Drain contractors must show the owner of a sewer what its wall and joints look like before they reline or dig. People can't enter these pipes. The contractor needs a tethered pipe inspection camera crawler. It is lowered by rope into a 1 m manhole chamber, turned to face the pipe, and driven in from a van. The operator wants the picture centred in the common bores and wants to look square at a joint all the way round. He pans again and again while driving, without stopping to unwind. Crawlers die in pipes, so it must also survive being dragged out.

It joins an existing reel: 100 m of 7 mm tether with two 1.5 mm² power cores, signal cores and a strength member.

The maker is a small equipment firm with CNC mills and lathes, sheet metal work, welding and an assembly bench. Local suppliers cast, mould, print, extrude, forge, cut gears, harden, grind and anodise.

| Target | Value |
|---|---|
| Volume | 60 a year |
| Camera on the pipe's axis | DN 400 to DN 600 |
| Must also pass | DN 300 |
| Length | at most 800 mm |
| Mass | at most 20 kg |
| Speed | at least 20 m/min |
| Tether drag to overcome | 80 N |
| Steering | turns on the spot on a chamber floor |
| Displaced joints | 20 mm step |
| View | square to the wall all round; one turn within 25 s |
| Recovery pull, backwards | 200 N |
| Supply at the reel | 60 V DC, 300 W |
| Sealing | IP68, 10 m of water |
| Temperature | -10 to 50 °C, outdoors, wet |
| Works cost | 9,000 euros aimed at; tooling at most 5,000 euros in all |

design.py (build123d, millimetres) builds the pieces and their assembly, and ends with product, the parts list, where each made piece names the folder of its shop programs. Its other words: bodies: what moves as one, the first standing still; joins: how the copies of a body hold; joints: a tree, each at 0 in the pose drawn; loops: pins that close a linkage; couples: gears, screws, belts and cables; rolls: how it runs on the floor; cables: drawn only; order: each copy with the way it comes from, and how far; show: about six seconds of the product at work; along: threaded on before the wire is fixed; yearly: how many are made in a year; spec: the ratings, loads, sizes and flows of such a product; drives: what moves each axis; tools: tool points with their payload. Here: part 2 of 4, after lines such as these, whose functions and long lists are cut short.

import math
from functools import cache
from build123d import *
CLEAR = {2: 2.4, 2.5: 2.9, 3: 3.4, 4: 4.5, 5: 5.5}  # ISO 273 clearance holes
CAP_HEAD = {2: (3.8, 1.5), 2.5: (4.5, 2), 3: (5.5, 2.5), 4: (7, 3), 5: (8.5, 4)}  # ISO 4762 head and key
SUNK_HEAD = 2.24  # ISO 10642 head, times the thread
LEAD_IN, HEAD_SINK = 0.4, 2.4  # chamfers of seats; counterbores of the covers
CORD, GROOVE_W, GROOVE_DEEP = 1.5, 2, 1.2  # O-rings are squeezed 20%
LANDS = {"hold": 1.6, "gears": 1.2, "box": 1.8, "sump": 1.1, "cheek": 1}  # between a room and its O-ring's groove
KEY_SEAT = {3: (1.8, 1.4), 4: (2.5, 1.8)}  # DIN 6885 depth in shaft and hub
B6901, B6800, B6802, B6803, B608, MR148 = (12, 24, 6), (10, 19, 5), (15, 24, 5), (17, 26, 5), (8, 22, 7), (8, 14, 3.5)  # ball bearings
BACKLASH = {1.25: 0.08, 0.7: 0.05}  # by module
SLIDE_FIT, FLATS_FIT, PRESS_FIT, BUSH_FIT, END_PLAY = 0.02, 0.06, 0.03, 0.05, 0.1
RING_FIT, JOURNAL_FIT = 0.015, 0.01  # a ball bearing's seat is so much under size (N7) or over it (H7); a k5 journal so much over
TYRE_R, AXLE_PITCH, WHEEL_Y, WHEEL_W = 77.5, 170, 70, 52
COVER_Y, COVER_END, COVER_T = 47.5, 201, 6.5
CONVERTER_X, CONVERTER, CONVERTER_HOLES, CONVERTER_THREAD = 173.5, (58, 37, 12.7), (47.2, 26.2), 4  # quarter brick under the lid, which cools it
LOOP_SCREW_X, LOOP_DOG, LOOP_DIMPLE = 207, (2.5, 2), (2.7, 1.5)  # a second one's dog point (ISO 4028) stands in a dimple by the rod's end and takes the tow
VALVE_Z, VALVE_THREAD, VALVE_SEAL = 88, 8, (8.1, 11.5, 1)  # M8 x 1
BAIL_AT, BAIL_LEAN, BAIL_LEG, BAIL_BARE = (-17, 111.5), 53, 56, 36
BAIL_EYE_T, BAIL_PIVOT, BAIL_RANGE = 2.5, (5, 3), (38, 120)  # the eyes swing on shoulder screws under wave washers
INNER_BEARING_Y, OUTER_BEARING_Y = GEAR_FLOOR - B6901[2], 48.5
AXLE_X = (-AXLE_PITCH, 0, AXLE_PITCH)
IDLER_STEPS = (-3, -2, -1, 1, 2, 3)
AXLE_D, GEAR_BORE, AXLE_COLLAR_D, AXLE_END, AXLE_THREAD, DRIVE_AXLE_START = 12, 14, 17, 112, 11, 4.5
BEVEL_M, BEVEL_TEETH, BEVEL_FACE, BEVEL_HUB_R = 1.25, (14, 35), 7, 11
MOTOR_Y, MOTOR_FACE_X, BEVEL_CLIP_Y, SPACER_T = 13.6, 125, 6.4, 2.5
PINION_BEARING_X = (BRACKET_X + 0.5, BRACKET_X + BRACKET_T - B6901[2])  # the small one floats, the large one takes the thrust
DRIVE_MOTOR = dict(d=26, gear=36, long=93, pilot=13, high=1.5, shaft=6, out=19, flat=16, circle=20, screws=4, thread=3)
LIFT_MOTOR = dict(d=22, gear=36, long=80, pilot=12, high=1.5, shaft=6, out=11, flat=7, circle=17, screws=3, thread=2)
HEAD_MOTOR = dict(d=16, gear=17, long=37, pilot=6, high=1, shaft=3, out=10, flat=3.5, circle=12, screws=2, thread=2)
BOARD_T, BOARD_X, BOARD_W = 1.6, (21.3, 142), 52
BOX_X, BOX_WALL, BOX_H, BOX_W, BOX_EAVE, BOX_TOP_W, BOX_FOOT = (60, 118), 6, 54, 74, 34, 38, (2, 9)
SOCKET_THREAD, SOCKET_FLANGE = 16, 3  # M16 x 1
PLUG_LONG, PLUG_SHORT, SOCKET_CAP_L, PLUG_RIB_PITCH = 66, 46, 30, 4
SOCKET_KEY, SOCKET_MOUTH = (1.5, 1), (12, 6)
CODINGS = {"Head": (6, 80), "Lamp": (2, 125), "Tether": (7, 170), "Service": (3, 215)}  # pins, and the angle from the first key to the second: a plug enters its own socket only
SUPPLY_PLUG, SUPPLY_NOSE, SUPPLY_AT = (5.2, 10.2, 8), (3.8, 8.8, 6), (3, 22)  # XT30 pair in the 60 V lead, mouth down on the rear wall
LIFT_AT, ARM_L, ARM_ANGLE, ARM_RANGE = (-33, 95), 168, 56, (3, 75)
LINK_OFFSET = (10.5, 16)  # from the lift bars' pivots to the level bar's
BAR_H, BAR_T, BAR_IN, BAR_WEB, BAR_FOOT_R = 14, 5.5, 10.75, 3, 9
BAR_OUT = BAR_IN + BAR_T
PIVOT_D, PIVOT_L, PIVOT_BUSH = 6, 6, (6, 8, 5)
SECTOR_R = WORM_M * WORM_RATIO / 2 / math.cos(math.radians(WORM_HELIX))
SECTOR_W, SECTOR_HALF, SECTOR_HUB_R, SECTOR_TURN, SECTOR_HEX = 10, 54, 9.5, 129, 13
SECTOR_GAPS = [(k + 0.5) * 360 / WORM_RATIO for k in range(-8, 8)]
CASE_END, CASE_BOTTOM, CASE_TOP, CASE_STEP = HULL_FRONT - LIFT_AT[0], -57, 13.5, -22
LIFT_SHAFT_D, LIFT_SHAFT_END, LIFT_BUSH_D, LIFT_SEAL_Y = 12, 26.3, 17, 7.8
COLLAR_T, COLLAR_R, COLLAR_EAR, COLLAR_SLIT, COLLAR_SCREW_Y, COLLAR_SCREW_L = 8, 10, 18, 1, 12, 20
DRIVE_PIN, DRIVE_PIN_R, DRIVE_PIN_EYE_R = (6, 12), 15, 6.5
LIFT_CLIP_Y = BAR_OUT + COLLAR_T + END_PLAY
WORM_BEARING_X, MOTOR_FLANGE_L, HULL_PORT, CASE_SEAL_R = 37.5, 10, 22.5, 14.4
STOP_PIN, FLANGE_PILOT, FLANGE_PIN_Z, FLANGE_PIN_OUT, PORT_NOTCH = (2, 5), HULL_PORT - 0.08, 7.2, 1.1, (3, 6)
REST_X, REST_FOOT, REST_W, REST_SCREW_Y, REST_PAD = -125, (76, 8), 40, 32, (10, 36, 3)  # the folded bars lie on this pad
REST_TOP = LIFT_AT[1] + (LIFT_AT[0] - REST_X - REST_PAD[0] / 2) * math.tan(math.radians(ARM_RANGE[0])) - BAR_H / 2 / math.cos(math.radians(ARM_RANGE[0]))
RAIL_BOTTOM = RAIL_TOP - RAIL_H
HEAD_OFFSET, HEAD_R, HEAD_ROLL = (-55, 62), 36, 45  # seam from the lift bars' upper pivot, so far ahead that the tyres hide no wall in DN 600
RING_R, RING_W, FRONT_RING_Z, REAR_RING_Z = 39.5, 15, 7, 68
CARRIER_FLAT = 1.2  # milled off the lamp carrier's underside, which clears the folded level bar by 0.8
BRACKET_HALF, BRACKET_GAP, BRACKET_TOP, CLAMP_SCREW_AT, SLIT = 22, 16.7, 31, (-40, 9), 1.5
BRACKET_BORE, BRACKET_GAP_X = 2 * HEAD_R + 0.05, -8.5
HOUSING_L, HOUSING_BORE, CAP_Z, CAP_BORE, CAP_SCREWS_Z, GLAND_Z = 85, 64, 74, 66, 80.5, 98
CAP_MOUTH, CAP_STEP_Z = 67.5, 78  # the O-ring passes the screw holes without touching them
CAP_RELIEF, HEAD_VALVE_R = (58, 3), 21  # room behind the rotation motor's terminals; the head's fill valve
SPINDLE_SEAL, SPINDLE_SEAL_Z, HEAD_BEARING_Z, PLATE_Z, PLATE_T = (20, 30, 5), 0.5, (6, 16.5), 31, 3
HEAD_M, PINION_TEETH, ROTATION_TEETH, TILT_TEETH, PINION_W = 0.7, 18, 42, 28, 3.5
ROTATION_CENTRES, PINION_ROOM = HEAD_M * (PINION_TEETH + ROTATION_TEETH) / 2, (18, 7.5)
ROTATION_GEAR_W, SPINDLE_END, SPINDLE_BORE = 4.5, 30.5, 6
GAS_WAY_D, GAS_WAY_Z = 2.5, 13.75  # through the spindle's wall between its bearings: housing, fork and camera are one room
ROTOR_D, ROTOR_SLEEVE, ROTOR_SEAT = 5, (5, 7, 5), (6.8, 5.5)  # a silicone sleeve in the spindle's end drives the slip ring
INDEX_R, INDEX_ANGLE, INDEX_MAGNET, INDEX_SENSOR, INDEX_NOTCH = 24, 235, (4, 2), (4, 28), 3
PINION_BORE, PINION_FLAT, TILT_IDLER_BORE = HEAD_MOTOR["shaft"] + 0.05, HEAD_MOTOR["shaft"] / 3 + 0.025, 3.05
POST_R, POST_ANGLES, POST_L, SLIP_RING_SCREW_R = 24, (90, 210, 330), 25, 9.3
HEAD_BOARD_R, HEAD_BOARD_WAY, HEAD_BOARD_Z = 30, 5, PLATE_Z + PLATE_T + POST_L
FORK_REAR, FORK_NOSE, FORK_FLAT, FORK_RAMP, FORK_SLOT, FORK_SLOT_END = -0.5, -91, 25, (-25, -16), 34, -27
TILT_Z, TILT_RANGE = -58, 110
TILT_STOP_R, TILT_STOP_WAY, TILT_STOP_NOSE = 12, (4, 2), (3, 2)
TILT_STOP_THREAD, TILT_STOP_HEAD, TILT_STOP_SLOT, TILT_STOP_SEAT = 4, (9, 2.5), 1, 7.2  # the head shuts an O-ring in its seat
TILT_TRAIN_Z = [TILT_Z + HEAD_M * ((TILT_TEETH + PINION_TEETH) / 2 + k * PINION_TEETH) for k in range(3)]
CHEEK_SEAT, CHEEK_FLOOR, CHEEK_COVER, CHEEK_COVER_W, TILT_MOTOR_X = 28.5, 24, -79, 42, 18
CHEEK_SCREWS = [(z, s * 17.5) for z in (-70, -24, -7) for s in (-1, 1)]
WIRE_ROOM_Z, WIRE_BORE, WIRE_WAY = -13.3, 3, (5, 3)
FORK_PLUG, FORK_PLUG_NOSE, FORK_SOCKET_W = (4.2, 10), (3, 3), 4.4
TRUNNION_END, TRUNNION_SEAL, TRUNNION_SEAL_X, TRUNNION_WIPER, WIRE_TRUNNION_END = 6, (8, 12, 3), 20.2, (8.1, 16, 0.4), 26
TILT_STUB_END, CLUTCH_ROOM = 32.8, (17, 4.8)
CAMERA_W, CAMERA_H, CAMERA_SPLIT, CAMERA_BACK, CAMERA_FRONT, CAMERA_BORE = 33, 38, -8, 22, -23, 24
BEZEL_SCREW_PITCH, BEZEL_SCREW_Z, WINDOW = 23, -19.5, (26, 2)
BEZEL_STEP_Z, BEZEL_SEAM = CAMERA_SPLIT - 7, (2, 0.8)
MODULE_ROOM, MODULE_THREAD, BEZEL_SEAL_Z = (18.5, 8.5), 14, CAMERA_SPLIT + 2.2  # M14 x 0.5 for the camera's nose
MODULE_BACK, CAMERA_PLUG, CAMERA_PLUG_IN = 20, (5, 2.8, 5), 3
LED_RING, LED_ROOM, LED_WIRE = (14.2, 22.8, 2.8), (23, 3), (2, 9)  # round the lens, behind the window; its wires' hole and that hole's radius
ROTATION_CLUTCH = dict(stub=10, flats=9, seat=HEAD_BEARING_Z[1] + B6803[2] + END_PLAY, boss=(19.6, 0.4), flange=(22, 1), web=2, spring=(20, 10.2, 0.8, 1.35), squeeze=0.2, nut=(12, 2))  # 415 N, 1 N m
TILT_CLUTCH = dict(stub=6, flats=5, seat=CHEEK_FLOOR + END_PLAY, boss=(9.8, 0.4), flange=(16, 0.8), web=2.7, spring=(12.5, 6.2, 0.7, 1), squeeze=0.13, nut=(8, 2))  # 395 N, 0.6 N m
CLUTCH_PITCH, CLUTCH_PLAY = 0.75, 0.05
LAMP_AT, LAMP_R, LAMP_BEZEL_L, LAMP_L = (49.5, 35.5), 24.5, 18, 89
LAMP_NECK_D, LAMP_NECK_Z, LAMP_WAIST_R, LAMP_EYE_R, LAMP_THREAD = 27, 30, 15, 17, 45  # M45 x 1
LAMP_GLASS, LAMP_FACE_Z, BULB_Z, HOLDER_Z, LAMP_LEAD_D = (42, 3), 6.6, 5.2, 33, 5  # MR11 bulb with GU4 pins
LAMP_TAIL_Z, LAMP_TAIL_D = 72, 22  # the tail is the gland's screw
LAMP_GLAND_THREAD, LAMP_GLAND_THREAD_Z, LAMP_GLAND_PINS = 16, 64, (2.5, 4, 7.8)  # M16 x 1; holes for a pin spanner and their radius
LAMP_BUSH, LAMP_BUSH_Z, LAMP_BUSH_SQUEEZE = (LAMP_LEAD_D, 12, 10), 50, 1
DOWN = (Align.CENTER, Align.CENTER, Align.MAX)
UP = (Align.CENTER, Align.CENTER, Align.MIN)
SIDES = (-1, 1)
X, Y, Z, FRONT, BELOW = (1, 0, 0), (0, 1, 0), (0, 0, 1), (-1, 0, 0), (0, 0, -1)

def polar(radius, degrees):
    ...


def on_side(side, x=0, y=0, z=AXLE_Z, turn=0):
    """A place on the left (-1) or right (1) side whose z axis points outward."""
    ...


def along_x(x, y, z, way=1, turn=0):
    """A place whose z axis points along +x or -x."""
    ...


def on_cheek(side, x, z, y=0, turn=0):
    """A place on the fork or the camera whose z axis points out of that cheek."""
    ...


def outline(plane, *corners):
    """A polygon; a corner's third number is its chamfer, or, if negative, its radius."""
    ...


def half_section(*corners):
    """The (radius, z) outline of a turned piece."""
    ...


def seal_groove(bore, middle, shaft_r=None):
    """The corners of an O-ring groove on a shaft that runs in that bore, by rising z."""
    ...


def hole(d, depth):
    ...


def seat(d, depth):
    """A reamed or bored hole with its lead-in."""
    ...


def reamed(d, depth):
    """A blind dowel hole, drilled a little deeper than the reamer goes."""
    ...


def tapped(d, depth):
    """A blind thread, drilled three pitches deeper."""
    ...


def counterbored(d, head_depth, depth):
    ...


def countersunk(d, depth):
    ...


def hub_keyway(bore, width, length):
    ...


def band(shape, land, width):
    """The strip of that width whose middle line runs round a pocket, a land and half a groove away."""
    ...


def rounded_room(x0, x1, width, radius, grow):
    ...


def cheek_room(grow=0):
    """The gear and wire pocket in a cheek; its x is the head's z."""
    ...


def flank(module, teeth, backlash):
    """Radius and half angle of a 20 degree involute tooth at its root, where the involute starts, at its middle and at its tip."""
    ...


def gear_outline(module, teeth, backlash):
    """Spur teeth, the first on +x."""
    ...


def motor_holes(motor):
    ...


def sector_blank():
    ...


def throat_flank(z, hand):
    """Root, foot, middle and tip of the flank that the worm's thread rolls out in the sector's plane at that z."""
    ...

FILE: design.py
def make_worm_sector():
    """Fifteen teeth of a wheel of fifty; the gaps are throated round the worm, so that it bears across the whole face."""
    with BuildPart(mode=Mode.PRIVATE) as gap:
        for z in (k * (SECTOR_W + 1) / 6 for k in range(-3, 4)):
            with BuildSketch(Plane.XY.offset(z)):
                with BuildLine():
                    low, high = (throat_flank(z, hand) for hand in SIDES)
                    ThreePointArc(*low[1:])
                    ThreePointArc(*high[1:])
                    Polyline(low[1], low[0], high[0], high[1])
                    Polyline(low[3], (SECTOR_R + 3, 0), high[3])
                make_face()
        loft()
    with BuildPart() as sector:
        add(sector_blank())
        add([Rot(0, 0, angle) * gap.part for angle in SECTOR_GAPS], mode=Mode.SUBTRACT)
        with BuildSketch():
            RegularPolygon(SECTOR_HEX / 2, 6, major_radius=False, rotation=-SECTOR_TURN)
        extrude(amount=SECTOR_W, both=True, mode=Mode.SUBTRACT)
    return sector.part


def lift_shaft_section():
    r, collar, half = (LIFT_SHAFT_D - 2 * SLIDE_FIT) / 2, SECTOR_HEX / 2 + 0.8, SECTOR_W / 2
    a, b = LIFT_CLIP_Y, LIFT_CLIP_Y + 1.1  # DIN 471 groove for 12
    end = [(collar, half, 0.3), (r, half), *seal_groove(LIFT_SHAFT_D, LIFT_SEAL_Y, r), (r, a), (5.75, a), (5.75, b), (r, b), (r, LIFT_SHAFT_END, 0.3), (0, LIFT_SHAFT_END)]
    return half_section(*[(c[0], -c[1], *c[2:]) for c in end[::-1]], *end)


def make_lift_shaft():
    """From quenched and tempered bar; the hexagon takes the sector, the round ends the lift bars and their collars."""
    with BuildPart() as shaft:
        revolve(lift_shaft_section(), Axis.Z)
        with BuildSketch():
            Circle(SECTOR_HEX)
            RegularPolygon((SECTOR_HEX - FLATS_FIT) / 2, 6, major_radius=False, mode=Mode.SUBTRACT)
        extrude(amount=SECTOR_W / 2, both=True, mode=Mode.SUBTRACT)
    return shaft.part


def make_lift_bush():
    """Pressed in with retaining compound, which seals it; its bore closes to the shaft's size, and its end guides the lift bar."""
    r, bore, start, end = (LIFT_BUSH_D + BUSH_FIT) / 2, (LIFT_SHAFT_D + PRESS_FIT) / 2, SECTOR_W / 2 + 0.15, BAR_IN - END_PLAY
    with BuildPart() as bush:
        revolve(half_section((bore, start, 0.5), (r, start, LEAD_IN), (r, end), (bore, end)), Axis.Z)
    return bush.part


def make_lift_collar(slit=True):
    """Its screw draws the slit shut through the spring washers; a blow on the head turns it on the shaft before the worm is hurt."""
    with BuildPart() as collar:
        extrude(outline(Plane.XY, (COLLAR_R, -COLLAR_R, 1 - COLLAR_R), (COLLAR_R, COLLAR_EAR, -1), (-COLLAR_R, COLLAR_EAR, -1), (-COLLAR_R, DRIVE_PIN_EYE_R, -4.2),
                        (-DRIVE_PIN_R - DRIVE_PIN_EYE_R, DRIVE_PIN_EYE_R, -6), (-DRIVE_PIN_R - DRIVE_PIN_EYE_R, -DRIVE_PIN_EYE_R, -6), (-COLLAR_R / 2, -COLLAR_R, -COLLAR_R)), COLLAR_T / 2, both=True)
        with Locations((0, 0, COLLAR_T / 2), Location((0, 0, -COLLAR_T / 2), (180, 0, 0))):
            seat(LIFT_SHAFT_D, COLLAR_T)
            with Locations((-DRIVE_PIN_R, 0)):
                seat(DRIVE_PIN[0] - SLIDE_FIT, COLLAR_T)
        with Locations(COLLAR_SCREW_PLACE):
            hole(CLEAR[5], COLLAR_R)
            hole(5, 2 * COLLAR_R)
        if slit:
            Box(COLLAR_SLIT, COLLAR_EAR, COLLAR_T, align=(Align.CENTER, Align.MIN, Align.CENTER), mode=Mode.SUBTRACT)
    return collar.part


COLLAR_SCREW_PLACE = along_x(COLLAR_R, COLLAR_SCREW_Y, 0)
FLANGE_PIN_PLACE = Plane((-FLANGE_PILOT / 2, 0, FLANGE_PIN_Z), x_dir=(0, 0, 1), z_dir=(-1, 0, 0)).location


def make_lift_motor_flange():
    """Slides in behind the worm's bearing and backs it against the hull; its pilot centres the case, and its pin takes the motor's torque."""
    r, step, register = B6901[1] / 2 - 0.025, CASE_END - WORM_BEARING_X - B6901[2] - END_PLAY, LIFT_MOTOR["pilot"] / 2 + 0.025
    with BuildPart() as flange:
        revolve(half_section((10.5, 0), (r, 0, LEAD_IN), (r, step), (FLANGE_PILOT / 2, step), (FLANGE_PILOT / 2, MOTOR_FLANGE_L, LEAD_IN),
                             (register, MOTOR_FLANGE_L), (register, 3.5), (10.5, 3.5)), Axis.Z)
        with Locations(*[(x, y, MOTOR_FLANGE_L) for x, y in motor_holes(LIFT_MOTOR)]):
            hole(CLEAR[2], MOTOR_FLANGE_L)
        with Locations(FLANGE_PIN_PLACE):
            hole(STOP_PIN[0] - SLIDE_FIT, STOP_PIN[1] - FLANGE_PIN_OUT)
    return flange.part


def make_lift_bar():
    """x runs from the lift shaft to the head; the foot is free on the shaft, and the collar's pin drives its tail."""
    with BuildPart() as bar:
        with BuildSketch() as plan:
            SlotCenterPoint((ARM_L / 2, 0), (0, 0), BAR_H)
            SlotCenterPoint((-DRIVE_PIN_R / 2, 0), (0, 0), 2 * DRIVE_PIN_EYE_R)
            Circle(BAR_FOOT_R)
            fillet([v for v in plan.vertices() if 1 < abs(v.X) < BAR_FOOT_R and abs(v.Y) > 1], 5.5)
            with Locations((ARM_L, 0)):
                Circle(2.5, mode=Mode.SUBTRACT)
        extrude(amount=BAR_T / 2, both=True)
        with Locations((0, 0, BAR_T / 2), Location((0, 0, -BAR_T / 2), (180, 0, 0))):
            seat(LIFT_SHAFT_D, BAR_T)
            with Locations((-DRIVE_PIN_R, 0)):
                seat(DRIVE_PIN[0] + FLATS_FIT, BAR_T)
    return bar.part


def make_level_bar():
    """A channel that covers the lift bars and keeps the head level."""
    with BuildPart() as bar:
        with BuildSketch():
            SlotCenterPoint((ARM_L / 2, 0), (0, 0), BAR_H)
        extrude(amount=BAR_OUT, both=True)
        extrude(outline(Plane.XY, (-BAR_H, -BAR_H), (12, -BAR_H), (12, BAR_WEB - BAR_H / 2), (ARM_L + BAR_H, BAR_WEB - BAR_H / 2), (ARM_L + BAR_H, BAR_H), (-BAR_H, BAR_H)),
                BAR_IN, both=True, mode=Mode.SUBTRACT)
        with Locations((0, 0, BAR_OUT), Location((0, 0, -BAR_OUT), (180, 0, 0))):
            seat(PIVOT_BUSH[1], BAR_OUT)
        with Locations((ARM_L, 0, BAR_OUT)):
            hole(5, 2 * BAR_OUT)
    return bar.part


def make_arm_rest():
    """A bridge under the rails that takes a hard landing off the lift shaft and the worm; z counts from their underside."""
    (width, t), top = REST_FOOT, REST_TOP - REST_PAD[2] - RAIL_BOTTOM
    half = [(width / 2, -t), (width / 2, 0), (REST_W / 2, 0, -5.5), (REST_W / 2, top)]
    with BuildPart() as rest:
        extrude(outline(Plane.YZ, *half, *[(-c[0], *c[1:]) for c in half[::-1]]), REST_PAD[0] / 2, both=True)
        with Locations(*[Location((0, s * REST_SCREW_Y, -t), (180, 0, 0)) for s in SIDES]):
            hole(CLEAR[4], t)
    return rest.part


def make_head_bracket(slit=True):
    """About the lift bars' upper pivot: a clevis under a slit ring that clamps the head."""
    (seam, axis), (dx, dz) = HEAD_OFFSET, LINK_OFFSET
    with BuildPart() as bracket:
        extrude(outline(Plane.XZ, (seam + 1, BRACKET_TOP), (seam + 1, 20), (seam + 13, 1.5), (-9, 1.5, -5.5), (-6, -8, -5), (7, -8, -6), (dx + 9, dz - 3, -6), (dx + 9, dz + 9, -5),
                        (dx - 5, dz + 9, -5.5), (dx - 10, BRACKET_TOP)), BRACKET_HALF, both=True)
        with BuildSketch(along_x(seam + FRONT_RING_Z, 0, axis)) as ring:
            Circle(RING_R)
            Rectangle(2 * BRACKET_HALF, RING_R + 2, align=(Align.CENTER, Align.MAX))
            fillet([v for v in ring.vertices() if -RING_R < v.Y < -1], 6.2)
        extrude(amount=RING_W)
        with Locations(along_x(0, 0, axis)):
            Cylinder(BRACKET_BORE / 2, 120, mode=Mode.SUBTRACT)
        with Locations((BRACKET_GAP_X, 0, 0)):  # the gap for the bars
            Box(50, 2 * BRACKET_GAP, 2 * axis, align=(Align.MIN, Align.CENTER, Align.CENTER), mode=Mode.SUBTRACT)
        if slit:
            Box(120, SLIT, 2 * axis, mode=Mode.SUBTRACT)
        with Locations(*[on_side(s, x, BRACKET_HALF, z) for s in SIDES for x, z in ((0, 0), LINK_OFFSET)]):
            seat(PIVOT_BUSH[1], BRACKET_HALF - BRACKET_GAP)
        with Locations(on_side(-1, CLAMP_SCREW_AT[0], BRACKET_HALF, CLAMP_SCREW_AT[1])):
            counterbored(4, 3, BRACKET_HALF)
            tapped(4, BRACKET_HALF + 13)
    return bracket.part


# ================================================================ Camera head
CAP_SCREW_PLACES = [Rot(0, 0, a) * Plane((HEAD_R, 0, CAP_SCREWS_Z), x_dir=(0, 0, 1), z_dir=(1, 0, 0)).location for a in (30, 150, 270)]
INDEX_PLACE, HEAD_VALVE_PLACE = Pos(*polar(INDEX_R, INDEX_ANGLE)), Pos(0, HEAD_VALVE_R, HOUSING_L + 1)
TILT_STOP_PLACE, GAS_WAY_PLACE = on_cheek(-1, CHEEK_FLOOR, TILT_Z + TILT_STOP_R), on_cheek(-1, B6803[0] / 2, GAS_WAY_Z)


def make_rear_housing():
    (front, rear), bearing_r, width = HEAD_BEARING_Z, (B6803[1] - RING_FIT) / 2, B6803[2]
    seal_r, seal_end, cone = SPINDLE_SEAL[1] / 2, SPINDLE_SEAL_Z + SPINDLE_SEAL[2], (CAP_MOUTH - CAP_BORE) / 2
    with BuildPart() as housing:
        revolve(half_section((seal_r, 0, 0.5), (HEAD_R, 0, 0.8), (HEAD_R, HOUSING_L, 1), (CAP_MOUTH / 2, HOUSING_L, LEAD_IN), (CAP_MOUTH / 2, CAP_STEP_Z + cone), (CAP_BORE / 2, CAP_STEP_Z),
                             (CAP_BORE / 2, CAP_Z), (HOUSING_BORE / 2, CAP_Z), (HOUSING_BORE / 2, PLATE_Z), (17, PLATE_Z), (17, rear + width), (bearing_r, rear + width, LEAD_IN), (bearing_r, rear),
                             (11.5, rear), (11.5, front + width), (bearing_r, front + width), (bearing_r, seal_end, LEAD_IN), (seal_r, seal_end)), Axis.Z)
        with Locations((0, -ROTATION_CENTRES, PLATE_Z)):  # room for the pinion
            hole(*PINION_ROOM)
        with Locations(*[(*polar(POST_R, a), PLATE_Z) for a in POST_ANGLES]):
            tapped(3, 6)
        with Locations(INDEX_PLACE * Pos(0, 0, PLATE_Z)):
            hole(INDEX_SENSOR[0] + 0.1, INDEX_SENSOR[1] + 0.1)
        with Locations(*CAP_SCREW_PLACES):
            countersunk(2.5, 5)
    return housing.part


def make_end_cap():
    r, rim, face, step = CAP_BORE / 2 - 0.05, CAP_MOUTH / 2 - 0.05, HOUSING_L + 1, CAP_STEP_Z + 0.1
    relief, floor = CAP_RELIEF[0] / 2, CAP_Z + CAP_RELIEF[1]
    with BuildPart() as cap:
        revolve(half_section((6, face), (5.25, face), (5.25, floor), (relief, floor), (relief, CAP_Z), (r, CAP_Z, 0.3), *seal_groove(CAP_BORE, CAP_Z + 2.3), (r, step), (rim, step + rim - r), (rim, face, 1),
                             (10, face), (10, GLAND_Z, 0.8), (6, GLAND_Z)), Axis.Z)  # M12 x 1.5 for the gland
        with Locations(*CAP_SCREW_PLACES):
            tapped(2.5, 9)
        with Locations(HEAD_VALVE_PLACE):
            hole(VALVE_THREAD, face - floor)
    return cap.part


def make_motor_plate():
    with BuildPart() as plate:
        Cylinder(HOUSING_BORE / 2 - 0.04, PLATE_T, align=UP)
        with Locations((0, 0, PLATE_T)):
            hole(7, PLATE_T)
            with GridLocations(2 * SLIP_RING_SCREW_R, 0, 2, 1):
                hole(2, PLATE_T)
            with Locations(*[polar(POST_R, a) for a in POST_ANGLES]):
                hole(3.2, PLATE_T)
        with Locations(Location((0, -ROTATION_CENTRES), (180, 0, 0))):
            hole(HEAD_MOTOR["pilot"] + 0.05, PLATE_T)
            with Locations(*motor_holes(HEAD_MOTOR)):
                countersunk(2, PLATE_T)
        with BuildSketch():  # passes the index sensor's lead and holds the sensor in
            SlotCenterPoint(polar(HOUSING_BORE / 2, INDEX_ANGLE), polar(INDEX_R, INDEX_ANGLE), INDEX_NOTCH)
        extrude(amount=PLATE_T, mode=Mode.SUBTRACT)
    return plate.part


def make_head_board():
    with BuildPart() as board:
        with BuildSketch():
            Circle(HEAD_BOARD_R)
            with Locations((0, -ROTATION_CENTRES - 10)):  # notch for the motor
                SlotCenterToCenter(20, 18, rotation=90, mode=Mode.SUBTRACT)
            SlotCenterPoint((0, -ROTATION_CENTRES / 2), (0, 0), HEAD_BOARD_WAY, mode=Mode.SUBTRACT)  # the slip ring's lead slides in with its plug on
            with Locations(*[polar(POST_R, a) for a in POST_ANGLES]):
                Circle(1.6, mode=Mode.SUBTRACT)
        extrude(amount=BOARD_T)
    return board.part


def clutch_stack(clutch):
    """Where each piece of a clutch starts along its shaft."""
    washer = clutch["boss"][1] + clutch["flange"][1]
    gear = clutch["seat"] + washer
    spring = gear + clutch["web"] + washer
    return {"washers": (clutch["seat"], spring - washer), "gear": gear, "spring": spring, "nut": spring + clutch["spring"][3] - clutch["squeeze"]}


def clutch_flats(clutch):
    """What is milled off the stub, from its shoulder on."""
    with BuildSketch(Plane.XY.offset(clutch["seat"]), mode=Mode.PRIVATE) as flats:
        Circle(clutch["stub"])
        Rectangle(2 * clutch["stub"], clutch["flats"], mode=Mode.SUBTRACT)
    return flats.sketch


def clutch_washer_section(clutch):
    bore, (boss, high), (flange, t) = (clutch["flats"] - 0.2) / 2, clutch["boss"], clutch["flange"]
    return half_section((bore, 0), (boss / 2, 0), (boss / 2, high), (flange / 2, high), (flange / 2, high + t), (bore, high + t))


def clutch_washer(clutch):
    """The boss of the first stands over a bearing's inner ring, the flange of the second carries the spring."""
    with BuildPart() as washer:
        revolve(clutch_washer_section(clutch), Axis.Z)
        with BuildSketch():
            Circle((clutch["stub"] + CLUTCH_PLAY) / 2)
            Rectangle(2 * clutch["stub"], clutch["flats"] + CLUTCH_PLAY, mode=Mode.INTERSECT)
        extrude(amount=clutch["stub"], mode=Mode.SUBTRACT)
    return washer.part


def make_rotation_clutch_washer():
    return clutch_washer(ROTATION_CLUTCH)


def make_tilt_clutch_washer():
    return clutch_washer(TILT_CLUTCH)


def make_rotation_gear():
    """Hollow behind its web, for the clutch's second washer and spring."""
    with BuildPart() as gear:
        extrude(gear_outline(HEAD_M, ROTATION_TEETH, BACKLASH[HEAD_M]), ROTATION_GEAR_W, dir=Z)
        with Locations((0, 0, ROTATION_GEAR_W)):
            hole(ROTATION_CLUTCH["flange"][0] + 1, ROTATION_GEAR_W - ROTATION_CLUTCH["web"])
        with Locations(Rot(180, 0, 0)):
            seat(ROTATION_CLUTCH["stub"] + CLUTCH_PLAY, ROTATION_GEAR_W)
    return gear.part


def make_tilt_gear():
    with BuildPart() as gear:
        extrude(gear_outline(HEAD_M, TILT_TEETH, BACKLASH[HEAD_M]), TILT_CLUTCH["web"], dir=Z)
        with Locations(Rot(180, 0, 0)):
            seat(TILT_CLUTCH["stub"] + CLUTCH_PLAY, TILT_CLUTCH["web"])
    return gear.part


def make_head_pinion():
    with BuildPart() as pinion:  # on the flat of the motor's shaft
        extrude(gear_outline(HEAD_M, PINION_TEETH, BACKLASH[HEAD_M]), PINION_W, dir=Z)
        with BuildSketch():
            Circle(PINION_BORE / 2)
            with Locations((PINION_FLAT, 0)):
                Rectangle(2, 4, align=(Align.MIN, Align.CENTER), mode=Mode.SUBTRACT)
        extrude(amount=PINION_W, mode=Mode.SUBTRACT)
    return pinion.part


def make_tilt_idler():
    with BuildPart() as idler:
        extrude(gear_outline(HEAD_M, PINION_TEETH, BACKLASH[HEAD_M]), PINION_W, dir=Z)
        with Locations((0, 0, PINION_W)):
            seat(TILT_IDLER_BORE, PINION_W)
    return idler.part


def motor_room():
    """The tilt motor lies across the fork's root, the wires behind it."""
    with BuildSketch(on_cheek(-1, CHEEK_FLOOR, 0), mode=Mode.PRIVATE) as room:
        SlotCenterPoint(((TILT_TRAIN_Z[2] + WIRE_ROOM_Z) / 2, 0), (WIRE_ROOM_Z, 0), HEAD_MOTOR["d"] + 0.4)
    return room.sketch


def seal_sleeve_section(stock=0):
    bore, r, end = (B6803[0] + SLIDE_FIT) / 2 - stock, (SPINDLE_SEAL[0] - SLIDE_FIT) / 2 + stock, HEAD_BEARING_Z[0]
    return half_section((bore, FORK_REAR, LEAD_IN + stock), (r, FORK_REAR), (r, end, 0.5 + stock), (bore, end))


def make_seal_sleeve():
    """The hard track of the spindle's seal and the shoulder of its front bearing; retaining compound holds and seals it."""
    with BuildPart() as sleeve:
        revolve(seal_sleeve_section(), Axis.Z)
    return sleeve.part


def fork_section():
    spindle, stub, shoulder = (B6803[0] - SLIDE_FIT) / 2, ROTATION_CLUTCH["stub"] / 2, ROTATION_CLUTCH["seat"]
    return half_section((0, FORK_NOSE), (HEAD_R - 7, FORK_NOSE, -2), (HEAD_R, FORK_NOSE + 8, -8), (HEAD_R, FORK_REAR, 0.5), (spindle, FORK_REAR), (spindle, shoulder, LEAD_IN),
                        (stub, shoulder), (stub, SPINDLE_END, 0.5), (0, SPINDLE_END))


def make_fork():
    """The turning front of the head, in one piece with its spindle; the camera's slot opens along y."""
    with BuildPart() as fork:
        revolve(fork_section(), Axis.Z)
        for s in SIDES:
            flat = (s * (FORK_FLAT - 10), FORK_NOSE), (s * FORK_FLAT, FORK_NOSE + 10), (s * FORK_FLAT, FORK_RAMP[0], -6.5), (s * (HEAD_R + 1), FORK_RAMP[1]), (s * (HEAD_R + 1), FORK_NOSE)
            extrude(outline(Plane.YZ, *flat), HEAD_R, both=True, mode=Mode.SUBTRACT)
        with BuildSketch(Plane.XZ):
            with Locations((0, FORK_SLOT_END)):
                Rectangle(FORK_SLOT, 100, align=(Align.CENTER, Align.MAX))
        extrude(amount=HEAD_R, both=True, mode=Mode.SUBTRACT)
        for s in SIDES:
            face = on_cheek(s, CHEEK_SEAT, 0)
            with Locations(face * Pos(CHEEK_COVER, 0)):
                Box(-CHEEK_COVER, 2 * HEAD_R, HEAD_R, align=(Align.MIN, Align.CENTER, Align.MIN), mode=Mode.SUBTRACT)
            extrude(face * cheek_room(), CHEEK_FLOOR - CHEEK_SEAT, mode=Mode.SUBTRACT)
            extrude(face * band(cheek_room, LANDS["cheek"], GROOVE_W), -GROOVE_DEEP, mode=Mode.SUBTRACT)
            with Locations(*[on_cheek(s, CHEEK_SEAT, z, y) for z, y in CHEEK_SCREWS]):
                tapped(2, 4.8)
            with Locations(on_cheek(s, CHEEK_FLOOR, TILT_Z)):
                seat(MR148[1] + RING_FIT, MR148[2])
                with Locations((0, 0, -MR148[2])):
                    seat(TRUNNION_SEAL[1], FORK_SLOT / 2)
        with Locations(TILT_STOP_PLACE):
            hole(TILT_STOP_THREAD, CHEEK_FLOOR)
            hole(TILT_STOP_SEAT, GROOVE_DEEP)
        with Locations(GAS_WAY_PLACE):
            hole(GAS_WAY_D, B6803[0] / 2)
        with Locations(*[on_cheek(1, CHEEK_FLOOR, z) for z in TILT_TRAIN_Z[:2]]):
            reamed(3 - SLIDE_FIT, 4)
        with Locations(on_cheek(1, CHEEK_FLOOR, TILT_TRAIN_Z[2])):
            hole(HEAD_MOTOR["pilot"] + 0.05, CHEEK_FLOOR)
            with Locations(*motor_holes(HEAD_MOTOR)):
                countersunk(2, CHEEK_FLOOR)
        extrude(motor_room(), -CHEEK_FLOOR - TILT_MOTOR_X, mode=Mode.SUBTRACT)
        extrude(clutch_flats(ROTATION_CLUTCH), SPINDLE_END, mode=Mode.SUBTRACT)
        with Locations((0, 0, SPINDLE_END)):
            hole(SPINDLE_BORE, SPINDLE_END - WIRE_ROOM_Z)
            hole(*ROTOR_SEAT)
        with Locations(INDEX_PLACE * Pos(0, 0, FORK_REAR)):
            hole(INDEX_MAGNET[0] + 0.1, INDEX_MAGNET[1] + 0.2)
    return fork.part


def make_cheek_cover():
    """Its x is the head's z; it completes the fork's round."""
    with BuildPart() as cover:
        with BuildSketch(Plane.YZ.offset(FORK_REAR)):
            with Locations((0, -CHEEK_SEAT)):
                Circle(HEAD_R)
            Rectangle(CHEEK_COVER_W, HEAD_R, align=(Align.CENTER, Align.MIN), mode=Mode.INTERSECT)
        extrude(amount=CHEEK_COVER + 0.2 - FORK_REAR)
        with Locations(*[(z, y, HEAD_R - CHEEK_SEAT) for z, y in CHEEK_SCREWS]):
            counterbored(2, HEAD_R - CHEEK_SEAT - 1, HEAD_R)
        with BuildSketch():  # wire way
            SlotCenterPoint(((TILT_Z + WIRE_ROOM_Z) / 2, 0), (TILT_Z, 0), WIRE_WAY[0])
        extrude(amount=WIRE_WAY[1], mode=Mode.SUBTRACT)
        with Locations(Location((TILT_Z, 0), (180, 0, 0))):
            hole(*CLUTCH_ROOM)
    return cover.part


def trunnion_shank(bore, stock):
    """z counts from the camera's middle; the knurled end is pressed into the shell and sealed with retaining compound."""
    r, end, start = (MR148[0] - SLIDE_FIT) / 2 + stock, (TRUNNION_END + SLIDE_FIT) / 2, CAMERA_BORE / 2
    return r, [(bore / 2, start), (end, start, LEAD_IN), (end, CAMERA_W / 2), (r, CAMERA_W / 2, 0.2 + stock)]


def gear_trunnion_section(stock=0):
    (r, shank), stub, shoulder = trunnion_shank(0, stock), TILT_CLUTCH["stub"] / 2, TILT_CLUTCH["seat"]
    return half_section(*shank, (r, shoulder, 0.3 + stock), (stub, shoulder), (stub, TILT_STUB_END, 0.5), (0, TILT_STUB_END))


def wire_trunnion_section(stock=0):
    (r, shank), a, b = trunnion_shank(WIRE_BORE, stock), CHEEK_FLOOR + END_PLAY, CHEEK_FLOOR + END_PLAY + 0.9  # DIN 471 groove for 8
    return half_section(*shank, (r, a), (3.8, a), (3.8, b), (r, b), (r, WIRE_TRUNNION_END, 0.3 + stock), (WIRE_BORE / 2, WIRE_TRUNNION_END, 0.8))


def make_gear_trunnion():
    """Neither trunnion has a collar, so that seal and bearing come off over its end."""
    with BuildPart() as trunnion:
        revolve(gear_trunnion_section(), Axis.Z)
        extrude(clutch_flats(TILT_CLUTCH), TILT_STUB_END, mode=Mode.SUBTRACT)
    return trunnion.part


def make_wire_trunnion():
    with BuildPart() as trunnion:
        revolve(wire_trunnion_section(), Axis.Z)
    return trunnion.part


def tilt_stop_way():
    """A pin in the fork meets its ends 2.4 degrees past the range, and the encoder is zeroed there."""
    with BuildSketch(on_cheek(-1, CAMERA_W / 2, 0), mode=Mode.PRIVATE) as groove:
        with BuildLine(mode=Mode.PRIVATE) as middle:
            CenterArc((0, 0), TILT_STOP_R, -TILT_RANGE, 2 * TILT_RANGE)
        SlotArc(middle.edge(), TILT_STOP_WAY[0])
    return groove.sketch


def tilt_stop_section():
    (head, high), (nose, out), r, wall = TILT_STOP_HEAD, TILT_STOP_NOSE, TILT_STOP_THREAD / 2, CHEEK_FLOOR - FORK_SLOT / 2
    return half_section((0, -wall - out), (nose / 2, -wall - out, 0.2), (nose / 2, -wall), (r, r - nose / 2 - wall), (r, -GROOVE_DEEP), (nose / 2, -GROOVE_DEEP), (nose / 2, 0),
                        (head / 2, 0), (head / 2, high, LEAD_IN), (0, high))


def make_tilt_stop_pin():
    """Screwed through the cheek from its dry side, down on an O-ring."""
    with BuildPart() as pin:
        revolve(tilt_stop_section(), Axis.Z)
        with Locations((0, 0, TILT_STOP_HEAD[1])):
            Box(TILT_STOP_SLOT, TILT_STOP_HEAD[0] + 1, TILT_STOP_SLOT, align=DOWN, mode=Mode.SUBTRACT)
    return pin.part


def make_camera_shell():
    """About the tilt axis."""
    half = [(CAMERA_H / 2, CAMERA_SPLIT), (CAMERA_H / 2, 9, -2), (CAMERA_H / 2 - 2.5, 11.5, -3.2), (CAMERA_H / 2 - 2.5, CAMERA_BACK, -7)]
    with BuildPart() as shell:
        extrude(outline(Plane.YZ, *half, *[(-c[0], *c[1:]) for c in half[::-1]]), CAMERA_W / 2, both=True)
        with Locations(Location((0, 0, CAMERA_SPLIT), (180, 0, 0))):
            seat(CAMERA_BORE, 24)
            with GridLocations(BEZEL_SCREW_PITCH, BEZEL_SCREW_PITCH, 2, 2):
                tapped(2, 5.5)
        with Locations(*[on_cheek(s, CAMERA_W / 2, 0) for s in SIDES]):
            seat(TRUNNION_END, CAMERA_W / 2)
        extrude(tilt_stop_way(), TILT_STOP_WAY[1], dir=X, mode=Mode.SUBTRACT)
    return shell.part


def bezel_nose(grow=0):
    half = CAMERA_W / 2 - 1
    return rounded_room(-half, half, 2 * half, 4, grow)


def make_camera_bezel():
    step, r, (seam, deep) = BEZEL_STEP_Z, CAMERA_BORE / 2 - 0.05, BEZEL_SEAM
    with BuildPart() as bezel:
        with BuildSketch(Plane.XY.offset(step)):
            RectangleRounded(CAMERA_W, CAMERA_H, 1)
        extrude(amount=CAMERA_SPLIT - step)
        extrude(Pos(0, 0, step - seam) * bezel_nose(-deep), seam)  # the seam between nose and flange
        extrude(Pos(0, 0, CAMERA_FRONT) * bezel_nose(), step - seam - CAMERA_FRONT)
        revolve(half_section((0, CAMERA_SPLIT), (r, CAMERA_SPLIT), *seal_groove(CAMERA_BORE, BEZEL_SEAL_Z), (r, CAMERA_SPLIT + 4.5, 0.3), (0, CAMERA_SPLIT + 4.5)), Axis.Z)
        with Locations((0, 0, CAMERA_SPLIT + 4.5)):
            hole(*MODULE_ROOM)
            hole(MODULE_THREAD, -CAMERA_FRONT)
        with Locations(Location((0, 0, CAMERA_FRONT), (180, 0, 0))):
            hole(WINDOW[0] + 0.2, WINDOW[1] + 0.5)
            hole(LED_ROOM[0], WINDOW[1] + 0.5 + LED_ROOM[1])
            with Locations((0, LED_WIRE[1])):
                hole(LED_WIRE[0], -CAMERA_FRONT)
            with GridLocations(BEZEL_SCREW_PITCH, BEZEL_SCREW_PITCH, 2, 2):
                counterbored(2, BEZEL_SCREW_Z - CAMERA_FRONT, CAMERA_SPLIT - CAMERA_FRONT)
    return bezel.part


# ================================================================ Lamps
LAMP_SCREW_PLACES = [Plane((s * (LAMP_AT[0] + LAMP_EYE_R), LAMP_AT[1], RING_W / 2), x_dir=(0, 0, 1), z_dir=(s, 0, 0)).location for s in SIDES]
RING_SCREW_PLACE = Plane((0, RING_R + 4.5, RING_W / 2), x_dir=(1, 0, 0), z_dir=(0, 1, 0)).location

def make_lamp_carrier():
    x, y = LAMP_AT
    with BuildPart() as carrier:
        with BuildSketch() as plan:
            Circle(RING_R)
            with Locations((-x, y), (x, y)):
                Circle(LAMP_EYE_R)
            add(outline(Plane.XY, (-x, RING_R + 4.5), (-x, y - 9), (-20, 5), (20, 5), (x, y - 9), (x, RING_R + 4.5)))
            fillet([v for v in plan.vertices() if abs(v.X) > 1 and abs(v.X) < x and v.Y > 1], 3.5)
        extrude(amount=RING_W)
        with Locations((0, 0, RING_W)):
            seat(2 * HEAD_R + 0.1, RING_W)
            with Locations((-x, y), (x, y)):
                seat(LAMP_NECK_D, RING_W)
        with Locations((0, CARRIER_FLAT - RING_R)):  # room for the folded level bar
            Box(2 * RING_R, RING_R, 2 * RING_R, align=(Align.CENTER, Align.MAX, Align.CENTER), mode=Mode.SUBTRACT)
        with Locations(*LAMP_SCREW_PLACES):
            hole(3, 6)
        with Locations(RING_SCREW_PLACE):
            hole(4, 10)
    return carrier.part


def make_lamp_barrel():
    thread, neck, end = LAMP_THREAD / 2, LAMP_NECK_D / 2 - 0.03, LAMP_BEZEL_L
    gland, tapped_to, bush, passage = LAMP_GLAND_THREAD / 2, LAMP_GLAND_THREAD_Z - 1.5, LAMP_BUSH[1] / 2, LAMP_LEAD_D / 2 + 0.5
    with BuildPart() as barrel:
        revolve(half_section((17.7, LAMP_FACE_Z), (thread, LAMP_FACE_Z, 0.7), (thread, end - 2), (thread - 0.8, end - 2), (thread - 0.8, end), (LAMP_R, end), (LAMP_R, end + 4.5), (LAMP_WAIST_R, end + 8.5),
                             (LAMP_WAIST_R, LAMP_NECK_Z), (neck, LAMP_NECK_Z), (neck, LAMP_TAIL_Z, 1), (gland, LAMP_TAIL_Z), (gland, tapped_to), (gland - 0.5, tapped_to), (gland - 0.5, tapped_to - 1.5),
                             (bush, tapped_to - 1.5, LEAD_IN), (bush, LAMP_BUSH_Z), (passage, LAMP_BUSH_Z), (passage, HOLDER_Z + 9), (8.6, HOLDER_Z + 9), (8.6, 27),
                             (16.6, 17), (16.6, BULB_Z + 2), (17.7, BULB_Z + 2)), Axis.Z)
    return barrel.part


LAMP_PIN_PLACES = [Pos(s * LAMP_GLAND_PINS[2], 0, LAMP_L) for s in SIDES]


def lamp_gland_section():
    bore, nose, thread, tip = LAMP_LEAD_D / 2 + 0.25, LAMP_BUSH[1] / 2 - 0.1, LAMP_GLAND_THREAD / 2, LAMP_BUSH_Z + LAMP_BUSH[2] - LAMP_BUSH_SQUEEZE
    return half_section((bore, tip), (nose, tip, 0.3), (nose, LAMP_GLAND_THREAD_Z), (thread, LAMP_GLAND_THREAD_Z, 0.7), (thread, LAMP_TAIL_Z - 2), (thread - 0.8, LAMP_TAIL_Z - 2),
                        (thread - 0.8, LAMP_TAIL_Z), (LAMP_TAIL_D / 2, LAMP_TAIL_Z), (LAMP_TAIL_D / 2, LAMP_L, 1), (bore, LAMP_L, -2.5))


def make_lamp_gland():
    """Screwed home, its nose squeezes the shut-in bush onto the lead, which seals and grips it; the lead bends over a rounded mouth."""
    with BuildPart() as gland:
        revolve(lamp_gland_section(), Axis.Z)
        with Locations(*LAMP_PIN_PLACES):
            hole(*LAMP_GLAND_PINS[:2])
    return gland.part


def make_lamp_bezel():
    thread, glass = LAMP_THREAD / 2, LAMP_GLASS[0] / 2 + 0.2
    with BuildPart() as bezel:
        revolve(half_section((19, 0, 0.8), (LAMP_R, 0, 1), (LAMP_R, LAMP_BEZEL_L), (thread, LAMP_BEZEL_L), (thread, 7), (thread + 0.2, 7), (thread + 0.2, 4.5), (glass, 4.5), (glass, 2), (19, 2)), Axis.Z)
    return bezel.part


# ================================================================ Bought parts, by their outsides
@cache
def tube(bore, outside, length, start=0, edge=0, mouth=0):
    with BuildPart() as part:
        revolve(half_section((bore / 2, start, mouth), (outside / 2, start, edge), (outside / 2, start + length, edge), (bore / 2, start + length, mouth)), Axis.Z)
    return part.part


def screw(d, length, head, key, top):
    with BuildPart() as part:
        revolve(half_section((0, -length), (d / 2, -length, 0.12 * d), *head, (0, top)), Axis.Z)
        with BuildSketch(Plane.XY.offset(top)):
            RegularPolygon(key / 2, 6, major_radius=False)
        extrude(amount=-0.45 * d, mode=Mode.SUBTRACT)
    return part.part


def make_cap_screw(d, length):
    head, key = CAP_HEAD[d]
    return screw(d, length, [(d / 2, 0), (head / 2, 0), (head / 2, d, 0.1 * d)], key, d)


def make_sunk_screw(d, length):
    return screw(d, length, [(d / 2, -(SUNK_HEAD - 1) * d / 2), (SUNK_HEAD * d / 2, 0)], 0.6 * d, 0)


def make_set_screw(d, length):
    return screw(d, length, [(d / 2, 0)], d / 2, 0)


def make_dog_screw():
    with BuildPart() as part:
        add(make_set_screw(4, 8))
        with Locations((0, 0, -8)):
            Cylinder(LOOP_DOG[0] / 2, LOOP_DOG[1], align=DOWN)
    return part.part


def make_shoulder_screw(d, length, thread, thread_l, head=9):
    r = d / 2 - 0.02
    return screw(thread, thread_l, [(thread / 2, 0), (r, 0), (r, length), (head / 2, length), (head / 2, length + 3, 0.5)], 3, length + 3)


def make_disc_spring(outside, bore, t, height):
    with BuildPart() as spring:
        revolve(half_section((outside / 2, 0), (outside / 2, t), (bore / 2, height), (bore / 2, height - t)), Axis.Z)
    return spring.part


def make_clutch_spring(clutch):
    """Drawn at its free height, so that it stands in the nut by its squeeze."""
    return make_disc_spring(*clutch["spring"])


def make_clutch_nut(clutch):
    across, t = clutch["nut"]
    with BuildPart() as nut:
        with BuildSketch():
            RegularPolygon(across / 2, 6, major_radius=False)
            Circle(clutch["stub"] / 2, mode=Mode.SUBTRACT)
        extrude(amount=t)
    return nut.part


def make_bearing_ring(size, outer):
    bore, outside, width = size
    split = bore + 0.32 * (outside - bore)
    return tube(split + 0.1, outside, width, edge=0.3) if outer else tube(bore, split, width, mouth=0.3)


def make_key(width, length):
    with BuildPart() as key:
        with BuildSketch():
            SlotOverall(length, width)
        extrude(amount=width)
        chamfer(key.faces().sort_by(Axis.Z)[0].edges() + key.faces().sort_by(Axis.Z)[-1].edges(), 0.2)
    return key.part


def make_circlip(groove, rim, t):
    with BuildPart() as clip:
        with BuildSketch():
            Circle(groove / 2 + rim)
            Circle(groove / 2, mode=Mode.SUBTRACT)
            Rectangle(groove / 4, 2 * groove, align=(Align.CENTER, Align.MAX), mode=Mode.SUBTRACT)
        extrude(amount=t)
    return clip.part


@cache
def make_o_ring(bore):
    with BuildPart() as ring:
        Torus((bore + CORD) / 2, CORD / 2)
    return ring.part


def make_cord(room, land):
    """Round cord, spliced to a ring, as it lies in its groove before the cover squeezes it."""
    with BuildPart() as cord:
        extrude(Pos(0, 0, -GROOVE_DEEP) * band(room, land, CORD), CORD)
        fillet(cord.edges().group_by(Axis.Z)[0] + cord.edges().group_by(Axis.Z)[-1], 0.7)
    return cord.part


def make_shaft_seal(size):
    """Its closed back lies on z = 0; it holds pressure from its open side."""
    r, outside, width = size[0] / 2, size[1] / 2, size[2]
    deep, web, lip = outside - r, 0.3 * width, r - 0.15
    with BuildPart() as seal:
        revolve(half_section((r + 0.3 * deep, 0), (outside, 0, 0.3), (outside, width, 0.3), (r + 0.7 * deep, width), (r + 0.7 * deep, web), (r + 0.4 * deep, web), (r + 0.5 * deep, 0.9 * width),
                             (r + 0.3 * deep, 0.9 * width), (lip, 0.7 * width), (r + 0.25 * deep, web), (lip, 0.1 * width)), Axis.Z)
    return seal.part


def make_converter():
    """Its base plate lies on z = 0."""
    with BuildPart() as brick:
        Box(*CONVERTER, align=DOWN)
        fillet(brick.edges().filter_by(Axis.Z), 2)
        with GridLocations(*CONVERTER_HOLES, 2, 2):
            hole(CLEAR[2.5], CONVERTER[2])
    return brick.part


def make_rest_pad():
    with BuildPart() as pad:
        Box(*REST_PAD, align=DOWN)
    return pad.part


def make_gear_motor(motor):
    """Its mounting face lies on z = 0."""
    r, gear, length = motor["d"] / 2, motor["gear"], motor["long"]
    with BuildPart() as case:
        revolve(half_section((0, -length), (r - 0.1, -length, 0.8), (r - 0.1, -gear), (r, -gear), (r, 0, 0.3), (motor["pilot"] / 2, 0), (motor["pilot"] / 2, motor["high"]), (0, motor["high"])), Axis.Z)
        with Locations((0, 0, motor["high"])):
            hole(motor["shaft"] + 0.1, motor["high"] + 5.05)
        with Locations(*motor_holes(motor)):
            hole(motor["thread"], 5)
        with Locations((0, 0, -length)):
            Box(r / 2, r / 2, 3, align=DOWN)  # terminal block
    return case.part


def make_motor_shaft(motor, flats=(1,)):
    d = motor["shaft"]
    with BuildPart() as shaft:
        revolve(half_section((0, -5), (d / 2, -5), (d / 2, motor["out"], 0.2), (0, motor["out"])), Axis.Z)
        with Locations(*[(s * (d / 3 + d / 2), 0, motor["out"]) for s in flats]):
            Box(d, d, motor["flat"], align=DOWN, mode=Mode.SUBTRACT)
    return shaft.part


def bevel_gear(teeth, mate, rim, hub, back):
    """Straight bevel teeth whose cone has its apex at the origin; the gear lies toward +z, and its back cone ends rim modules under the pitch cone."""
    cone = math.atan2(teeth, mate)
    reach, virtual = BEVEL_M * math.hypot(teeth, mate) / 2, teeth / math.cos(cone)
    toe, virtual_r = 1 - BEVEL_FACE / reach, BEVEL_M * virtual / 2
    ray, out = Vector(math.sin(cone), 0, math.cos(cone)), Vector(math.cos(cone), 0, -math.sin(cone))

    def corner(height, share):
        point = (ray * reach + out * height * BEVEL_M) * share
        return point.X, point.Z

    form = [(r, 180 / virtual - half) for r, half in flank(BEVEL_M, virtual, 0.12)]
    with BuildPart(mode=Mode.PRIVATE) as gap:
        for share in (0.85 * toe, 1.1):
            with BuildSketch(Plane((ray * reach - out * virtual_r) * share, x_dir=out, z_dir=ray)):
                with BuildLine():
                    low, high = ([polar(r * share, way * half) for r, half in form] for way in SIDES)
                    ThreePointArc(*low[1:])
                    ThreePointArc(*high[1:])
                    Polyline(low[1], low[0], high[0], high[1])
                    Polyline(low[3], ((virtual_r + 3) * share, 0), high[3])
                make_face()
        loft(ruled=True)
    heel, front = corner(-rim, 1), corner(-1.8, toe)
    with BuildPart(mode=Mode.PRIVATE) as gear:
        revolve(half_section((0, front[1]), front, corner(1, toe), corner(1, 1), heel, *hub(*heel), (0, back)), Axis.Z)
        add([Rot(0, 0, (k + 0.5) * 360 / teeth) * gap.part for k in range(teeth)], mode=Mode.SUBTRACT)
    return gear.part


def make_bevel_pinion():
    """A pinion shaft with two journals; the motor's shaft slides into its D bore and gives torque alone."""
    small, large = (AXLE_PITCH - x for x in PINION_BEARING_X)
    shoulder, step, front, rear = large - B6901[2], small - B6800[2], (B6901[0] + JOURNAL_FIT) / 2, (B6800[0] + JOURNAL_FIT) / 2
    with BuildPart() as pinion:
        add(bevel_gear(*BEVEL_TEETH, 1.35, lambda r, z: [(r, shoulder), (front, shoulder), (front, large), (front - 0.05, large), (front - 0.05, step), (rear, step), (rear, small, 0.3)], small))
        with BuildSketch(Plane.XY.offset(small)):
            Circle((DRIVE_MOTOR["shaft"] + FLATS_FIT) / 2)
            with Locations((DRIVE_MOTOR["shaft"] / 3 + FLATS_FIT / 2, 0)):
                Rectangle(2, 6, align=(Align.MIN, Align.CENTER), mode=Mode.SUBTRACT)
        extrude(amount=PINION_BEARING_X[0] - MOTOR_FACE_X - DRIVE_MOTOR["out"] - 1, mode=Mode.SUBTRACT)
    return pinion.part


def make_bevel_wheel():
    """Its hub stands out on both sides, for a long key."""
    back, front = INNER_BEARING_Y - SPACER_T - MOTOR_Y, BEVEL_CLIP_Y + 1.05 - MOTOR_Y
    with BuildPart() as wheel:
        add(bevel_gear(*BEVEL_TEETH[::-1], 1.8, lambda r, z: [(BEVEL_HUB_R, z), (BEVEL_HUB_R, back)], back))
        with Locations((0, 0, back)):
            Cylinder(BEVEL_HUB_R, back - front, align=DOWN)
            seat(AXLE_D, back - front)
        hub_keyway(AXLE_D, 4, 4 * back)
    return wheel.part


def coding_keys(port, z, play=0):
    """The two keys in a socket's mouth; with play, their ways in the plug."""
    width, high = SOCKET_KEY
    with BuildSketch(Plane.XY.offset(z), mode=Mode.PRIVATE) as keys:
        with Locations(*[Rot(0, 0, angle) * Pos(SOCKET_MOUTH[0] / 2, 0) for angle in (0, CODINGS[port][1])]):
            Rectangle(2 * high + play, width + play)
    return keys.sketch


def make_socket(port):
    r, (mouth, deep), face = SOCKET_THREAD / 2, SOCKET_MOUTH, SOCKET_FLANGE + 9
    with BuildPart() as socket:
        revolve(half_section((0, -BOX_WALL), (r, -BOX_WALL), (r, face), (mouth / 2, face), (mouth / 2, face - deep), (0, face - deep)), Axis.Z)
        with BuildSketch():
            RegularPolygon(11, 6)
        extrude(amount=SOCKET_FLANGE)
        extrude(coding_keys(port, face), -deep)
    return socket.part


def make_plug(port, length):
    """Coupling nut, keyed nose, ribbed back shell, and a cable clamp whose saddle two screws draw down."""
    r, clamp, (mouth, deep) = SOCKET_THREAD / 2, length - 13, SOCKET_MOUTH
    nose, tip = mouth / 2 - 0.1, 9.2 - deep
    with BuildPart() as plug:
        revolve(half_section((r, 0), (11.5, 0, 0.8), (11.5, 13, 0.8), (9, 13), (9, 16), (10.5, 16, 0.5), (10.5, 23, 0.5), (9.5, 23), (9.5, clamp - 6), (8, clamp - 6), (8, clamp - 3),
                             (10.5, clamp - 3, 0.8), (10.5, clamp + 5, 0.8), (8.5, clamp + 5), (7, length), (0, length), (0, tip), (nose, tip, LEAD_IN), (nose, 9), (r, 9)), Axis.Z)
        extrude(coding_keys(port, 9, 0.2), -deep, mode=Mode.SUBTRACT)
        with PolarLocations(12, 16):
            Cylinder(1.2, 10, align=UP, mode=Mode.SUBTRACT)
        with Locations((0, 0, 19.5), (0, 0, clamp + 1)):
            with PolarLocations(11, 12):
                Cylinder(1.1, 9, mode=Mode.SUBTRACT)
        for z in range(26, clamp - 7, PLUG_RIB_PITCH):
            with Locations((0, 0, z)):
                Cylinder(10.3, PLUG_RIB_PITCH / 2, align=UP)
        with Locations((0, 0, length - 4)):
            Box(23, 6, 6)
            with GridLocations(18, 0, 2, 1):
                with Locations(Rot(-90, 0, 0)):
                    Cylinder(2.4, 5, align=UP)
    return plug.part


def make_supply_socket():
    """Its mouth lies on z = 0."""
    with BuildPart() as socket:
        Box(*SUPPLY_PLUG[:2], SUPPLY_PLUG[2] + 4, align=DOWN)
        Box(*SUPPLY_NOSE, align=DOWN, mode=Mode.SUBTRACT)
    return socket.part


def make_supply_plug():
    with BuildPart() as plug:
        Box(*SUPPLY_PLUG, align=UP)
        Box(*SUPPLY_NOSE, align=DOWN)
    return plug.part


def make_fork_plug():
    (d, length), (nose, out) = FORK_PLUG, FORK_PLUG_NOSE
    with BuildPart() as plug:
        revolve(half_section((0, -out), (nose / 2, -out), (nose / 2, 0), (d / 2, 0), (d / 2, length, 0.5), (0, length)), Axis.Z)
    return plug.part


def make_fork_socket():
    with BuildPart() as socket:
        Box(FORK_SOCKET_W, FORK_SOCKET_W, FORK_PLUG[1], align=DOWN)
        hole(*FORK_PLUG_NOSE)
    return socket.part


def make_socket_cap():
    r = SOCKET_THREAD / 2
    with BuildPart() as cap:
        revolve(half_section((r, 0), (11.5, 0, 0.8), (11.5, 13, 0.8), (9.5, 13), (9.5, SOCKET_CAP_L, 2), (0, SOCKET_CAP_L), (0, 9), (r, 9)), Axis.Z)
        with PolarLocations(12, 16):
            Cylinder(1.2, 10, align=UP, mode=Mode.SUBTRACT)
    return cap.part


def make_fill_valve():
    with BuildPart() as valve:
        revolve(half_section((0, -9), (4, -9), (4, 6), (5, 6), (5, 16, 1), (0, 16)), Axis.Z)
        with BuildSketch():
            RegularPolygon(6, 6, major_radius=False)
        extrude(amount=4)
    return valve.part


def make_gland():
    with BuildPart() as gland:
        revolve(half_section((3, -8), (6, -8), (6, 5.5), (8.4, 5.5), (8.4, 16), (6, 22), (3, 22)), Axis.Z)
        with BuildSketch():
            RegularPolygon(7.5, 6, major_radius=False)
        extrude(amount=3.5)
        Cylinder(3, 60, mode=Mode.SUBTRACT)
    return gland.part


def bail_arch(start, radius):
    y = COVER_Y + 4.5
    with BuildPart(mode=Mode.PRIVATE) as arch:
        with BuildLine():
            Line((start, -y), (BAIL_LEG, -y))
            ThreePointArc((BAIL_LEG, -y), (BAIL_LEG + y, 0), (BAIL_LEG, y))
            Line((BAIL_LEG, y), (start, y))
        with BuildSketch(Plane.YZ.offset(start)):
            with Locations((-y, 0)):
                Circle(radius)
        sweep()
    return arch.part


def make_bail_rope():
    """Wire rope with a swaged eye at each end, by which the crawler is lowered; it is drawn stiff"""
    with BuildPart() as bail:
        add(bail_arch(12, 1.5))
        for s in SIDES:
            with Locations(along_x(8, s * (COVER_Y + 4.5), 0)):
                Cylinder(2.6, 12, align=UP)
            with BuildSketch(on_side(s, 0, COVER_Y, 0)):
                Circle(5)
                with Locations((-s * 7, 0)):
                    Rectangle(14, 4)
                Circle(BAIL_PIVOT[0] / 2 + 0.05, mode=Mode.SUBTRACT)
            extrude(amount=BAIL_EYE_T)
    return bail.part


def make_bail_sleeve():
    with BuildPart() as sleeve:
        add(bail_arch(BAIL_BARE, 4.2))
        add(bail_arch(12, 1.5), mode=Mode.SUBTRACT)
    return sleeve.part


def make_tow_ring():
    with BuildPart() as ring:
        Torus(7, 1.5)
    return ring.part


def make_post():
    with BuildPart() as post:
        with BuildSketch():
            RegularPolygon(2.75, 6, major_radius=False)
        extrude(amount=POST_L)
        Cylinder(1.5, 8, align=DOWN)
        with Locations((0, 0, POST_L)):
            hole(3, 6)
    return post.part


def make_slip_ring():
    with BuildPart() as capsule:
        revolve(half_section((ROTOR_D / 2 + 0.1, 0), (12, 0), (12, 2), (6.2, 2), (6.2, 20), (0, 20), (0, 6), (ROTOR_D / 2 + 0.1, 6)), Axis.Z)
        with GridLocations(2 * SLIP_RING_SCREW_R, 0, 2, 1):
            Cylinder(CLEAR[2] / 2, 6, mode=Mode.SUBTRACT)
    return capsule.part


def make_camera_module():
    with BuildPart() as camera:
        revolve(half_section((0, -MODULE_BACK), (9, -MODULE_BACK), (9, 0), (7, 0), (7, 8), (5.5, 8), (4.5, 7), (0, 7)), Axis.Z)
        with Locations((0, 0, CAMERA_PLUG_IN - MODULE_BACK)):
            Box(*CAMERA_PLUG, align=DOWN, mode=Mode.SUBTRACT)
    return camera.part


def make_camera_plug():
    width, t, length = CAMERA_PLUG
    with BuildPart() as plug:
        Box(width + PRESS_FIT, t, length, align=DOWN)
    return plug.part


def make_bulb():
    with BuildPart() as bulb:
        with BuildSketch(Plane.XZ):
            with BuildLine():
                Polyline((0, 5), (2, 6), (2, 16), (5, 16))
                ThreePointArc((5, 16), (12, 9.5), (15.5, 0))
                Polyline((15.5, 0), (17.5, 0), (17.5, 2), (16, 2))
                ThreePointArc((16, 2), (12.8, 11), (6, 18.5))
                Polyline((6, 18.5), (5, HOLDER_Z - BULB_Z), (0, HOLDER_Z - BULB_Z), (0, 5))
            make_face()
        revolve(axis=Axis.Z)
        with Locations(*[(s * 2, 0, HOLDER_Z - BULB_Z) for s in SIDES]):
            Cylinder(0.5, 6, align=UP)
    return bulb.part


def make_bulb_holder():
    with BuildPart() as holder:
        Cylinder(8.5, 9, align=UP)
        with GridLocations(4, 0, 2, 1):
            Cylinder(0.5, 7, align=UP, mode=Mode.SUBTRACT)
    return holder.part


# ================================================================ Places
def wheel_place(side, x, y=0, turn=0):
    return on_side(side, x, y, turn=turn)


def key_place(shaft, width, middle):
    return Plane((shaft / 2 - KEY_SEAT[width][0], 0, middle), x_dir=Z, z_dir=X).location


def at(place, x=0, y=0, z=0):
    """A point of that place in the product's frame."""
    return [round(v, 3) for v in (place * Pos(x, y, z)).position]


def way(place, x=0, y=0, z=0):
    return [round(v, 5) for v in ((place * Pos(x, y, z)).position - place.position).normalized()]


FLIP = Rot(180, 0, 0)
WHEELS = [(s, x) for s in SIDES for x in AXLE_X]
PLAIN_WHEELS, DRIVE_WHEELS = [w for w in WHEELS if w[1] != AXLE_PITCH], [w for w in WHEELS if w[1] == AXLE_PITCH]
IDLERS = [(s, k) for s in SIDES for k in IDLER_STEPS]
